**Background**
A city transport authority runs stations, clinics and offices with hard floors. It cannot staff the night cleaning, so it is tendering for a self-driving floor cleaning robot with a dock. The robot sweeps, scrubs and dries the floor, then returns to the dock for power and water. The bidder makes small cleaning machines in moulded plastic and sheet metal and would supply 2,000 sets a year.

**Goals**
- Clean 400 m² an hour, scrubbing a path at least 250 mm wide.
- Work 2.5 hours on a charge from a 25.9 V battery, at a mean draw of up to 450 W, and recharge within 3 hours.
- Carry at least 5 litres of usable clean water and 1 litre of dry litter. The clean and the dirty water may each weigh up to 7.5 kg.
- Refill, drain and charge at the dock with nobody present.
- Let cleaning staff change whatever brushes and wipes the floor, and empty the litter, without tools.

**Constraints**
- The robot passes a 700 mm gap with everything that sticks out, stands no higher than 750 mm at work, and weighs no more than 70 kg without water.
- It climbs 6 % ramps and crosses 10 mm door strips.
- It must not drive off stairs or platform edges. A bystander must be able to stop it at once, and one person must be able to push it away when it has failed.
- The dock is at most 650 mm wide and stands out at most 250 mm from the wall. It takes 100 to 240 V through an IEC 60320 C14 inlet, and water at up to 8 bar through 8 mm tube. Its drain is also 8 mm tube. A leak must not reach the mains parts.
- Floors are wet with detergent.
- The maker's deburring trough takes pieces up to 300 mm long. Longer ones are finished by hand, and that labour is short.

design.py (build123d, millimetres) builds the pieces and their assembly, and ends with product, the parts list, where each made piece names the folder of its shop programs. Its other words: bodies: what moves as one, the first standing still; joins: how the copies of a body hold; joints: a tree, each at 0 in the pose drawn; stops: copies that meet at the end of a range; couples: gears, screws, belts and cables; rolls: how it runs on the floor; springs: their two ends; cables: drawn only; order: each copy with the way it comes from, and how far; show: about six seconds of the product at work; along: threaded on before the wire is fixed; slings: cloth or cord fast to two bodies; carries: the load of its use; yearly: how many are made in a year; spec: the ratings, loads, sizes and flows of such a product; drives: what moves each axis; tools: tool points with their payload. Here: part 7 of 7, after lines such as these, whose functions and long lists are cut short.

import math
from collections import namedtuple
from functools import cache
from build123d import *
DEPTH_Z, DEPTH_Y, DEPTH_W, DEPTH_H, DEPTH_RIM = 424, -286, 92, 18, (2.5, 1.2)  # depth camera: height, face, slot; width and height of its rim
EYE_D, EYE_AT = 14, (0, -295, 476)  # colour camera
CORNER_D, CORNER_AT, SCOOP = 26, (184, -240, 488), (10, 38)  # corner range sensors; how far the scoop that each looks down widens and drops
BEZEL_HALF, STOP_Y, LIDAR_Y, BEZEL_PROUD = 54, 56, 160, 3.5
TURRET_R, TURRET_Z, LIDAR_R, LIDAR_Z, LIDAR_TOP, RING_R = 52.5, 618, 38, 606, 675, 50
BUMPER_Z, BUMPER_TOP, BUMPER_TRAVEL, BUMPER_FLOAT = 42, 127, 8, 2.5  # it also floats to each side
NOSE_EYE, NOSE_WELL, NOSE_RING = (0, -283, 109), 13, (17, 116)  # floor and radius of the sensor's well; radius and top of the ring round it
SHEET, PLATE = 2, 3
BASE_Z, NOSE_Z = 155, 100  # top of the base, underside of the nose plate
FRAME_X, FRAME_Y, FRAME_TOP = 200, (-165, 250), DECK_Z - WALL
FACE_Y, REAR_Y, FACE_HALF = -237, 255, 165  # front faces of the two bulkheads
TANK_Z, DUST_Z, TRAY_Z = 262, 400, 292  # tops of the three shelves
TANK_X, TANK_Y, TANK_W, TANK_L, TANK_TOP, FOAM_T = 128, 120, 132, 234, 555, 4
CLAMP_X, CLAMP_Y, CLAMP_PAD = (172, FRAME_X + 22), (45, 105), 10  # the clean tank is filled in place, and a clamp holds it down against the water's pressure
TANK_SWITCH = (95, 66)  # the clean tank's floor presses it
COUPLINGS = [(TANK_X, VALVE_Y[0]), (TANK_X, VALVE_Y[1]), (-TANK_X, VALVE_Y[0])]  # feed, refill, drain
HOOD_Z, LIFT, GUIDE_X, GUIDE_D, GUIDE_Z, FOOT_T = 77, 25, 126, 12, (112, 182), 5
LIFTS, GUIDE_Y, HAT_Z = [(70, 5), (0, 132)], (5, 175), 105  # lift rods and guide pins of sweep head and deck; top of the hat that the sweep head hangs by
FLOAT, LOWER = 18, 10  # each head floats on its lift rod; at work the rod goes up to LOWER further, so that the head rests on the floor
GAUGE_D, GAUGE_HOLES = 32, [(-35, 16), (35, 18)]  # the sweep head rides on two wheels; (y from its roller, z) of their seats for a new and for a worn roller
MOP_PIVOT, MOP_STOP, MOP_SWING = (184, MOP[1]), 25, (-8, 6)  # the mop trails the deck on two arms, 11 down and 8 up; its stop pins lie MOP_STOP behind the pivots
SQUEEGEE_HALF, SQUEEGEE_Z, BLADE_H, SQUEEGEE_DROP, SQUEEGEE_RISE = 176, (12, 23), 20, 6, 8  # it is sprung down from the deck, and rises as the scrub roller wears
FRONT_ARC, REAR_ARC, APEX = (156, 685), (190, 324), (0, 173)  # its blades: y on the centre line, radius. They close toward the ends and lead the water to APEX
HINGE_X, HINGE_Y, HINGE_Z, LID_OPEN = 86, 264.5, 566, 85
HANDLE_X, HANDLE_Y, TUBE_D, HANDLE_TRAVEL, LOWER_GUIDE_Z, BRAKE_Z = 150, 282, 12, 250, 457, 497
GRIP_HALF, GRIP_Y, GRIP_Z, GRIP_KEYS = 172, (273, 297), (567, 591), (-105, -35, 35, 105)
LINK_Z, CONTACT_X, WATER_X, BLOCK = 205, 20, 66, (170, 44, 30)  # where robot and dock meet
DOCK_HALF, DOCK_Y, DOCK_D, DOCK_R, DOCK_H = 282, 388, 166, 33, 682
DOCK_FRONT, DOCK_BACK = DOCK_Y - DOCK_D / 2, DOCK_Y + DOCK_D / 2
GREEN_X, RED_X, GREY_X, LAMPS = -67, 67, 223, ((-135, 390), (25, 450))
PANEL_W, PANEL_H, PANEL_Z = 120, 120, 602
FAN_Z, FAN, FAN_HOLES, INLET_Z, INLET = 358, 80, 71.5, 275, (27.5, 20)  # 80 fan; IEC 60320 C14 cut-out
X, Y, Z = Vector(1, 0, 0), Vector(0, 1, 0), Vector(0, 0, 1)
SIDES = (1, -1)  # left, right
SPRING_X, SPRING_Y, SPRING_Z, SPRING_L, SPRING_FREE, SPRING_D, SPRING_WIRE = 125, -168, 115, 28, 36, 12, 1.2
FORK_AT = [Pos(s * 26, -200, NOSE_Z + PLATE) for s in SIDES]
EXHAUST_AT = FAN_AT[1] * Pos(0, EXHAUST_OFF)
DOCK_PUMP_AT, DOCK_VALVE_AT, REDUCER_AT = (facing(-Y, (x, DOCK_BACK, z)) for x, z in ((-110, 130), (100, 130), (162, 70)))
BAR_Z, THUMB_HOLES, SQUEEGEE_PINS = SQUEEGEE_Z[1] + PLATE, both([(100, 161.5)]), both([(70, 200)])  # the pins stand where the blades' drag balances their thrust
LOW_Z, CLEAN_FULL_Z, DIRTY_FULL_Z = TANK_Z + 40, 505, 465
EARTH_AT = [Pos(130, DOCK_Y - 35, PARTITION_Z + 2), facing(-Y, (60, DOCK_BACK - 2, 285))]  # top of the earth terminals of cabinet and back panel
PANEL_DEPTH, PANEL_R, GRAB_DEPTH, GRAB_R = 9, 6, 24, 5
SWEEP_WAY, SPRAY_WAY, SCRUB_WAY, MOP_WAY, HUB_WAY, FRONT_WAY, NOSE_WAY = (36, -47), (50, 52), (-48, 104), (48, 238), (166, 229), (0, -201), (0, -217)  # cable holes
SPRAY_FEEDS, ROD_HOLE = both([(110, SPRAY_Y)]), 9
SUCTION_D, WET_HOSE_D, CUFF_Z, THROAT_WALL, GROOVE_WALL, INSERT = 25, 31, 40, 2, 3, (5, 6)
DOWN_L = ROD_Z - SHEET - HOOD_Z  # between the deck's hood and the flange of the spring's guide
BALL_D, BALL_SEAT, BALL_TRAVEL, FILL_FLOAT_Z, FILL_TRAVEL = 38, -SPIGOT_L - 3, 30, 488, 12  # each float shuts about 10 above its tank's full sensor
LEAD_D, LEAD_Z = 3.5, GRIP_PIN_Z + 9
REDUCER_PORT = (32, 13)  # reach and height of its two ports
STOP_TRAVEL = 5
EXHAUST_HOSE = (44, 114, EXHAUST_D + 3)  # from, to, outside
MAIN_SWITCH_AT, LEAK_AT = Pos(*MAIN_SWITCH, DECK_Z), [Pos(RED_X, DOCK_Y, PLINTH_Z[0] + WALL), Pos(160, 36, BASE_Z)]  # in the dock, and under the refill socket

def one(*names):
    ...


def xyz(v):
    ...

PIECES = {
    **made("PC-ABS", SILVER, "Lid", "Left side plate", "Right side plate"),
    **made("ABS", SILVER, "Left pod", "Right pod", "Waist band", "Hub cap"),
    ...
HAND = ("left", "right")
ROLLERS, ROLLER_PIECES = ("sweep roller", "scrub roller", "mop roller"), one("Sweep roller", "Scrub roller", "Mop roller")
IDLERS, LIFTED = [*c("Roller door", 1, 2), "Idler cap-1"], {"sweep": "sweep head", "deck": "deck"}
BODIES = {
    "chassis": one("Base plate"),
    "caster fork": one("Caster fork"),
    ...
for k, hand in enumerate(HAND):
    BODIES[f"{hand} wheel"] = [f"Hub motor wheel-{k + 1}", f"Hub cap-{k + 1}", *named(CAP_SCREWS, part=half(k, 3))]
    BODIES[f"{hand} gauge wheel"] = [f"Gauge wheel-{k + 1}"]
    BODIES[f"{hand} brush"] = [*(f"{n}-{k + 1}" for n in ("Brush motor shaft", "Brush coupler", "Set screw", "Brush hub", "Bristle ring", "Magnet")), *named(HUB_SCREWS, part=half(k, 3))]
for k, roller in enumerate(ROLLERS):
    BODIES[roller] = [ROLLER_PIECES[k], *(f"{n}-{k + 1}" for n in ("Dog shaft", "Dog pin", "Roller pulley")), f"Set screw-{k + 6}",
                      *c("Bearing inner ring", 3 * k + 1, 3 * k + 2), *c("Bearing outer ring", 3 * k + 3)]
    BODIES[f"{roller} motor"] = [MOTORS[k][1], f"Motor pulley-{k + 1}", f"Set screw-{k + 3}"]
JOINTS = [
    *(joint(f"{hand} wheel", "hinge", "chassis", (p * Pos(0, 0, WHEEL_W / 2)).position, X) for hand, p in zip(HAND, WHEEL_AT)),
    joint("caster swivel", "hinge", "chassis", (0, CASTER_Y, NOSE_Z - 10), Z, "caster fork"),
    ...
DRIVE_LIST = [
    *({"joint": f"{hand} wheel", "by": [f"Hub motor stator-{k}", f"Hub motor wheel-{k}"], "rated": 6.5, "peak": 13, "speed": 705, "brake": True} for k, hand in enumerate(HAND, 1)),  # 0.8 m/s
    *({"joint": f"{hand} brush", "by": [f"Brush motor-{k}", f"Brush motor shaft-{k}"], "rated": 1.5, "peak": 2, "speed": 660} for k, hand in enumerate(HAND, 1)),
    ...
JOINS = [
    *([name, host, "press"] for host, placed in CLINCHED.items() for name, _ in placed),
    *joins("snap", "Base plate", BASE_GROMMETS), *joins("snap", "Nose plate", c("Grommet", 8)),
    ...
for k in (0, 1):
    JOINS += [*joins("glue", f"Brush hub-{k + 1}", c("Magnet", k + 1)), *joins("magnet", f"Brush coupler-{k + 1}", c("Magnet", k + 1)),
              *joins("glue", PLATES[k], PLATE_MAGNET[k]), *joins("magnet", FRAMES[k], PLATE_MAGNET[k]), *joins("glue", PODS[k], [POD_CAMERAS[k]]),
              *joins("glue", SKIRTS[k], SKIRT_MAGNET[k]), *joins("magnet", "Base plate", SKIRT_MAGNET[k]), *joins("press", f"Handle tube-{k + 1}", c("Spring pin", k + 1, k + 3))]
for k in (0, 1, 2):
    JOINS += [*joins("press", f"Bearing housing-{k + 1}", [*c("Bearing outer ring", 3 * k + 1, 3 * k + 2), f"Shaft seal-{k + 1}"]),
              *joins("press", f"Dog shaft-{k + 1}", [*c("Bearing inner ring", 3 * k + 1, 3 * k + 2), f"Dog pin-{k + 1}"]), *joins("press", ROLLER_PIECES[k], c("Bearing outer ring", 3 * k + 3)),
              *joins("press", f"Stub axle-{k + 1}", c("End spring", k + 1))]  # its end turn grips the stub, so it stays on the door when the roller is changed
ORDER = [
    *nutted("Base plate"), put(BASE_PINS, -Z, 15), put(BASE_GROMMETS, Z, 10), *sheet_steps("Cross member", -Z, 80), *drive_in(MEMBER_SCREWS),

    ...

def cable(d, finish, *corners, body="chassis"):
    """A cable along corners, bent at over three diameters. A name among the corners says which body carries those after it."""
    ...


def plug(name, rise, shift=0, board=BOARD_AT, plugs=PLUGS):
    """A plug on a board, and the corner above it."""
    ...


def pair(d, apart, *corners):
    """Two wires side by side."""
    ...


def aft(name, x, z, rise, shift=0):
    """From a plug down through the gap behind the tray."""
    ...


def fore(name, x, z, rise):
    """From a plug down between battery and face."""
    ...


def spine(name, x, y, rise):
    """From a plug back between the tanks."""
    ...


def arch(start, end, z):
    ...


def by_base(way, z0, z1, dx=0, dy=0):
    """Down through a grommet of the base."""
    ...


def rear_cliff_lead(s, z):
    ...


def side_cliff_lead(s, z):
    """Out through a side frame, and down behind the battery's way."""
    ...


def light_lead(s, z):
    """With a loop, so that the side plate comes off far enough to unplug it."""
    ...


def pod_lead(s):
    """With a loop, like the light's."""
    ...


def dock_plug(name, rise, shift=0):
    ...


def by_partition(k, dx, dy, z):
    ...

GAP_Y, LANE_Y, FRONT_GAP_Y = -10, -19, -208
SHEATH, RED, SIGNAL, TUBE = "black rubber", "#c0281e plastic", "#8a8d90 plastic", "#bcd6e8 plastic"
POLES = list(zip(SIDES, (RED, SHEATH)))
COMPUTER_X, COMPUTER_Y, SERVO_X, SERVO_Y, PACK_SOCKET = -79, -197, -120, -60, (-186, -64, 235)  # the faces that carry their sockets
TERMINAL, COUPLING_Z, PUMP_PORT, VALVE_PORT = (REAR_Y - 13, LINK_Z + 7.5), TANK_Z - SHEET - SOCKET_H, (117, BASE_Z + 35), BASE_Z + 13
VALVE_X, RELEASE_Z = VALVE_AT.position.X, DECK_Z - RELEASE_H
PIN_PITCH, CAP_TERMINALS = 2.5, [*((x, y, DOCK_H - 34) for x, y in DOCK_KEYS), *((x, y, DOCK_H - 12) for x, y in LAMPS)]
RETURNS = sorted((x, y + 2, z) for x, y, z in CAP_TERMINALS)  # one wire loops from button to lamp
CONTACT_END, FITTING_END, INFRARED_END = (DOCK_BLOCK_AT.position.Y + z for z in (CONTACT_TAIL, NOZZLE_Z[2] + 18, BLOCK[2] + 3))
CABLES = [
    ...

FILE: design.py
    # sensors, keys and lights
    cable(3, SIGNAL, *spine("link", 34, 60, 64), (22, 170, 250), (0, 238, 246), (0, 238, LINK_Z), (0, REAR_Y - 1, LINK_Z)),
    cable(2.2, SIGNAL, *spine("keys", 38, 275, 68), (115, 285, 320), (115, 285, 172), "handle", (HANDLE_X, 284.7, 172), (HANDLE_X, 284.7, 240),
          (HANDLE_X + 2.7, HANDLE_Y, 555), (HANDLE_X + 2.7, HANDLE_Y, LEAD_Z), (128, HANDLE_Y, LEAD_Z), (GRIP_KEYS[-1] + 5, 285, LEAD_Z)),
    *(cable(2.2, SIGNAL, (a + 5, 285, LEAD_Z), (b - 5, 285, LEAD_Z), body="handle") for a, b in zip(GRIP_KEYS, GRIP_KEYS[1:])),
    cable(3, SIGNAL, *spine("clean low", 42, 247, 72), (TANK_X, 247, 340), (TANK_X, 247, LOW_Z + 8)),
    cable(3, SIGNAL, *spine("clean full", 46, 247, 76), (TANK_X, 247, 460), (TANK_X, 247, CLEAN_FULL_Z - 8)),
    cable(3, SIGNAL, *spine("dirty full", 34, 247, 80), (-140, 247, DIRTY_FULL_Z), (-TANK_X - 40, 247, DIRTY_FULL_Z)),
    cable(3, SIGNAL, *aft("tank", 106, 226, 22), (*TANK_SWITCH, 226), (*TANK_SWITCH, TANK_Z - 20)),
    cable(3, SIGNAL, *aft("leak", 146, 192, 26), (LEAK_AT[1] * Pos(0, 0, 36)).position, (LEAK_AT[1] * Pos(0, 0, 8)).position),
    cable(3, SIGNAL, *plug("left light", 30), (130, -101, 330), (190, -101, 330), *light_lead(1, 330)),
    cable(3, SIGNAL, *plug("right light", 47), (30, -100, 347), (-190, -100, 347), *light_lead(-1, 347)),
    cable(3, SIGNAL, *plug("left cliff", 24), (192, -171, 324), (192, -20, 324), *side_cliff_lead(1, 324)),
    cable(3, SIGNAL, *plug("right cliff", 51), (36, -106, 351), (-194, -106, 351), (-194, -20, 351), *side_cliff_lead(-1, 351)),
    cable(3, SIGNAL, *plug("left rear cliff", 48), (135, -70, 348), (133, GAP_Y, 374), (133, GAP_Y, 222), (186, 30, 180), *rear_cliff_lead(1, 180)),
    cable(3, SIGNAL, *aft("right rear cliff", 112, 251, 86), (-28, 80, 251), (-30, 190, 190), (-60, 232, 180), *rear_cliff_lead(-1, 180)),
    *(cable(3, SIGNAL, *fore(f"{hand} bumper", 94 + 7 * s, 230 - 4 * s, 24), *by_base(FRONT_WAY, 195, 111, 3 * s, 3), (16 * s, FORK_AT[0].position.Y, 111)) for s, hand in zip(SIDES, HAND)),
    cable(3, SIGNAL, *fore("front cliff", 73, 245, 24), *by_base(FRONT_WAY, 200, 126, -3, -3), (-3, NOSE_WAY[1], 114), (-3, NOSE_WAY[1], 82),
          "bumper", (-24, -250, 78), (-6, -290, 82), (-6, -305, 82)),

    cable(3, SIGNAL, *fore("nose", 115, 215, 24), *by_base(FRONT_WAY, 190, 126, 3, -3), (3, NOSE_WAY[1], 114), (3, NOSE_WAY[1], 82),
          "bumper", (24, -245, 82), (0, NOSE_EYE[1], 84), (0, NOSE_EYE[1], NOSE_EYE[2] - 7)),
    *(cable(3, SIGNAL, *plug(f"{hand} corner", 50), (60 + 70 * s, -226, 350), (s * 150, -212, 380), (s * 150, -212, 420),
            (s * CORNER_AT[0], -205, CORNER_AT[2]), (s * CORNER_AT[0], CORNER_AT[1] + 20, CORNER_AT[2]))
      for s, hand in zip(SIDES, HAND)),
    # computer
    cable(5, SHEATH, *plug("computer", 22), (36, -112, 322), (-30, -112, 322), (COMPUTER_X, -112, 322)),
    cable(5, SIGNAL, (0, LIDAR_Y, LIDAR_Z), (0, LIDAR_Y, 490), (-45, 30, 310), (-45, -92, 305), (COMPUTER_X, -92, 305)),
    cable(4, SIGNAL, (-60, FACE_Y, 312), (-60, -217, 312), (-100, -217, 312), (-100, COMPUTER_Y, 312)),
    cable(4, SIGNAL, (0, DEPTH_Y + 26, DEPTH_Z), (0, -220, DEPTH_Z), (-120, -218, 322), (-120, COMPUTER_Y, 322)),
    cable(3, SIGNAL, (0, EYE_AT[1] + 20, EYE_AT[2]), (0, -232, EYE_AT[2]), (-140, -218, 322), (-140, COMPUTER_Y, 322)),
    cable(3, SIGNAL, *pod_lead(1), (-58, -87, 356), (-58, -102, 320), (COMPUTER_X, -102, 320)),
    cable(3, SIGNAL, *pod_lead(-1), (-214, -120, 326), (-177, -120, 326)),
    *pair(1.6, X + Y, (-3, 62, BASE_Z + 26), (-3, 62, 215), (-36, GAP_Y + 8, 240), (-36, GAP_Y, 299), (-36, -122, 299), (COMPUTER_X, -122, 299)),  # speaker
    # water: refill, feed, pump to valve, valve to the spray bar, drain; the Y piece on the valve is left out
    cable(8, TUBE, (WATER_X, REAR_Y - 12, LINK_Z), (WATER_X, 190, LINK_Z), (84, 100, 219), (*COUPLINGS[1], 219), (*COUPLINGS[1], COUPLING_Z)),
    cable(8, TUBE, (*COUPLINGS[0], COUPLING_Z), (*COUPLINGS[0], 220), (130, 151, 220), (130, 128, PUMP_PORT[1]), (130, *PUMP_PORT)),
    cable(6, TUBE, (106, *PUMP_PORT), (106, 160, PUMP_PORT[1]), (VALVE_X, 160, VALVE_PORT), (VALVE_X, 120, VALVE_PORT)),
    *(cable(4, TUBE, (VALVE_X, 72, VALVE_PORT), *by_base(SPRAY_WAY, VALVE_PORT, 128, 2.2 * s), "deck", (x, y, 116), (x, y, HOOD_Z + 16)) for s, (x, y) in zip(SIDES, SPRAY_FEEDS)),
    cable(8, TUBE, (*COUPLINGS[2], COUPLING_Z), (*COUPLINGS[2], 218), (-WATER_X, 200, LINK_Z), (-WATER_X, REAR_Y - 12, LINK_Z)),
    # dock
    *(cable(3, colour, (DOCK_HALF - 24, DOCK_Y + d, INLET_Z), (150 + d, DOCK_Y + d, INLET_Z), (150 + d, 445, 300), (150 + d, 445, 344), body="dock")
      for d, colour in ((-7, "#6b4423 plastic"), (7, "#2456a6 plastic"))),
    *(cable(3, "#7fb23a plastic", (DOCK_HALF - 24, DOCK_Y, INLET_Z + 2), (215, DOCK_Y, INLET_Z + 2), *way, body="dock")
      for way in (*([(p * Pos(0, 7.5, z)).position for z in (60, 14)] for p in EARTH_AT), [(170, 445, 310), (170, 445, 344)])),
    *(cable(4.5, colour, *dock_plug("charger", 45 - 3 * s, 3.6 * s), (3.6 * s, 418 + 3 * s, 493), (3.6 * s, 455, 493 + 3 * s), (3.6 * s, 455, 456)) for s, colour in POLES),
    *(cable(4.5, colour, *dock_plug("contacts", 62, 3.6 * s), *by_partition(1, 2.4 * s, 1.5, 225 + 3 * s), (CONTACT_X * s, 412, LINK_Z), (CONTACT_X * s, CONTACT_END, LINK_Z))
      for s, colour in POLES),
    cable(3, SIGNAL, *dock_plug("link", 84), *by_partition(1, 0, -3.5, 232), (0, 392, 228), (0, 387, LINK_Z), (0, INFRARED_END, LINK_Z)),
    cable(4, SHEATH, *dock_plug("pump", 55), *by_partition(0, -2.5, 1.5, 90), (-110, 395, 90), (-110, 429, 90)),
    cable(4, SHEATH, *dock_plug("valve", 64), *by_partition(0, 2.5, 1.5, 150), (100, 385, 130), (100, 419, 130)),
    cable(3, SIGNAL, *dock_plug("leak", 74), *by_partition(0, 0, -3.5, 50), (RED_X, DOCK_Y, 50), (LEAK_AT[0] * Pos(0, 0, 8)).position),
    cable(3, SHEATH, *dock_plug("fan", 78), (200, 385, FAN_Z + 36), (DOCK_HALF - 27, DOCK_Y + 20, FAN_Z + 36)),
    cable(4, SIGNAL, *dock_plug("keypad", 50), (0, 370, PANEL_Z), (0, DOCK_FRONT + PANEL_DEPTH - 2, PANEL_Z)),
    *(cable(1.6, RED, *dock_plug("keys", 30 + 3 * k, PIN_PITCH * (k - 1.5)), (3 * k - 163, 433 - 3 * k, 570), (x, y - 2, 600), (x, y - 2, z)) for k, (x, y, z) in enumerate(CAP_TERMINALS)),
    cable(1.6, SHEATH, *dock_plug("keys", 26, -2.5 * PIN_PITCH), (-170, 437, 570), (*RETURNS[0][:2], 615), RETURNS[0]),
    *(cable(1.6, SHEATH, *arch(a, b, 625), body="dock") for a, b in zip(RETURNS, RETURNS[1:])),
    cable(8, TUBE, (30, DOCK_BACK - 14, 75), (30, 395, 75), (230, 395, 70), (230, 458, 70), (REDUCER_AT * Pos(REDUCER_PORT[0], 0, REDUCER_PORT[1])).position, body="dock"),
    cable(8, TUBE, (REDUCER_AT * Pos(-REDUCER_PORT[0], 0, REDUCER_PORT[1])).position, (100, 458, 70), (100, 458, 106), body="dock"),
    cable(8, TUBE, (100, 458, 154), (100, 458, LINK_Z), (WATER_X, 414, LINK_Z), (WATER_X, FITTING_END, LINK_Z), body="dock"),
    cable(8, TUBE, (-WATER_X, FITTING_END, LINK_Z), (-WATER_X, 412, LINK_Z), (-122, 436, 215), (-122, 436, 164), body="dock"),
    cable(8, TUBE, (-98, 436, 164), (-98, 436, 195), (-40, 420, 190), (-30, 410, 75), (-30, DOCK_BACK - 14, 75), body="dock"),
]


def heads(lift):
    """Both lifts at this height. Below 0 the heads rest on the floor; lifted, squeegee and mop hang on their stops."""
    return {**{f"{name} {move}": mm for name in LIFTED for move, mm in (("lift", lift), ("float", max(-lift, 0)))},
            "squeegee": -SQUEEGEE_DROP * (lift > 0), "mop swing": MOP_SWING[0] * (lift > 0)}


def working(turns, distance):
    """Brushes sweep inward and rollers turn while the robot covers a distance from its dock. The scrub roller throws the water toward the squeegee."""
    return {"roll": distance, "undock": distance, "left brush": -360 * turns, "right brush": 360 * turns,
            "sweep roller": -720 * turns, "scrub roller": 720 * turns, "mop roller": -360 * turns,
            **{f"{hand} gauge wheel": round(math.degrees(2 * distance / GAUGE_D)) for hand in HAND}}


product = {
    "name": "Floor cleaning robot with dock",
    "yearly": 2000,
    "pieces": PIECES,
    "bodies": BODIES,
    "joins": JOINS,
    "joints": JOINTS,
    "drives": DRIVE_LIST,
    "tools": [{"on": f"{name} tank-1", "at": [s * TANK_X, TANK_Y, (TANK_Z + TANK_TOP) / 2], "payload_kg": 7.5} for s, name in zip(SIDES, ("Clean", "Dirty"))],
    "stops": [{"joint": "bumper", "at": 0, "between": one("Bumper", "Shoulder screw")}, {"joint": "bumper", "at": BUMPER_TRAVEL, "between": one("Bumper", "Shoulder screw")},
              {"joint": "lid", "at": 0, "between": one("Lid", "Top rim")},
              {"joint": "handle", "at": 0, "between": one("Handle grip", "Handle bush")}, {"joint": "handle", "at": HANDLE_TRAVEL, "between": ["Spring pin-3", "Handle bush-3"]},
              {"joint": "stop button", "at": STOP_TRAVEL, "between": one("Stop button", "Stop switch")},
              *({"joint": f"{name} lift", "at": LIFT, "between": [f"Lift rod-{k}", f"Lift actuator-{k}"]} for k, name in enumerate(LIFTED, 1)),
              {"joint": "sweep float", "at": 0, "between": one("Lift hat", "Float screw")}, {"joint": "sweep float", "at": FLOAT, "between": one("Lift hat", "Lift rod")},
              {"joint": "deck float", "at": 0, "between": one("Deck hood", "Deck washer")}, {"joint": "deck float", "at": FLOAT, "between": one("Deck hood", "Spring guide")},
              *({"joint": "mop swing", "at": end, "between": ["Mop drive cheek-1", "Shoulder screw-6"]} for end in MOP_SWING),
              {"joint": "squeegee", "at": -SQUEEGEE_DROP, "between": one("Squeegee pin", "Squeegee bush")},
              {"joint": "squeegee", "at": SQUEEGEE_RISE, "between": one("Squeegee channel", "Deck drive cheek")},
              {"joint": "dust flap", "at": 0, "between": one("Dust flap", "Flap seat")},
              *({"joint": "float ball", "at": end, "between": one("Float ball", "Float cage")} for end in (0, BALL_TRAVEL)),
              *({"joint": "fill float", "at": end, "between": one("Fill float", "Fill valve")} for end in (0, FILL_TRAVEL))],
    "couples": [{"follows": f"{name} motor", "drive": name, "between": [f"Motor pulley-{k}", f"Roller pulley-{k}"], "belt": f"Belt-{k}"} for k, name in enumerate(ROLLERS, 1)],
    "springs": [*({"copy": f"Bumper spring-{k}", "from": ["chassis", [x, SPRING_Y - PLATE, SPRING_Z]], "to": ["bumper", [x, SPRING_Y - PLATE - SPRING_L, SPRING_Z]]}
                  for k, x in enumerate((SPRING_X, -SPRING_X), 1)),
                *({"copy": f"Squeegee spring-{k}", "from": ["squeegee", [x, y, BAR_Z]], "to": ["deck", [x, y, BAR_Z + SPRING_L]]} for k, (x, y) in enumerate(SQUEEGEE_PINS, 1)),
                {"copy": "Deck spring-1", "from": ["deck", [*LIFTS[1], HOOD_Z]], "to": ["deck rod", [*LIFTS[1], HOOD_Z + DOWN_L]]}],
    "slings": [["Dust hose-1", "chassis", "sweep head"], ["Wet hose-1", "chassis", "squeegee"]],  # stretch hoses, fast at both ends
    "rolls": {"along": [0, -1, 0], "wheels": [["left wheel", "Hub motor wheel-1"], ["right wheel", "Hub motor wheel-2"], ["caster wheel", "Caster wheel-1"]]},
    "carries": [{"on": [f"{name} tank-1"], "newtons": 75} for name in ("Clean", "Dirty")],
    "cables": CABLES,
    "order": ORDER,
    "show": [{"move": heads(LIFT), "seconds": 0.5}, {"move": working(0.5, 200), "seconds": 1}, {"move": heads(0), "seconds": 0.5}, {"move": heads(-LOWER), "seconds": 0.2},
             {"move": working(3, 600), "seconds": 2.5, "steady": True}, {"move": {"lid": LID_OPEN}, "seconds": 1}, {"move": {"lid": 0}, "seconds": 0.8},
             {"move": heads(0), "seconds": 0.2}, {"move": heads(LIFT), "seconds": 0.3}, {"move": {"roll": 0, "undock": 0}, "seconds": 1.2}],
    "spec": {"grams": 53800 + 25500,  # robot and dock
             "volts": 25.9, "watts": 450, "run_hours": 2.5,
             "loads": [{"on": "Tank clamp-1", "newtons": 204, "way": [0, 0, 1], "at": [CLAMP_X[0] + CLAMP_PAD / 2, sum(CLAMP_Y) / 2, FRAME_TOP]}],  # 8 bar on the refill coupling
             "flows": [{"of": "air", "in": [*APEX, SQUEEGEE_Z[0] + 5], "out": xyz((EXHAUST_AT * Pos(0, 0, EXHAUST_HOSE[1] - 5)).position),
                        "open": {"float ball": 0}, "shut": {"float ball": BALL_TRAVEL}, "bore": SUCTION_D - 3}]},  # squeegee, dirty tank, wet blower
}
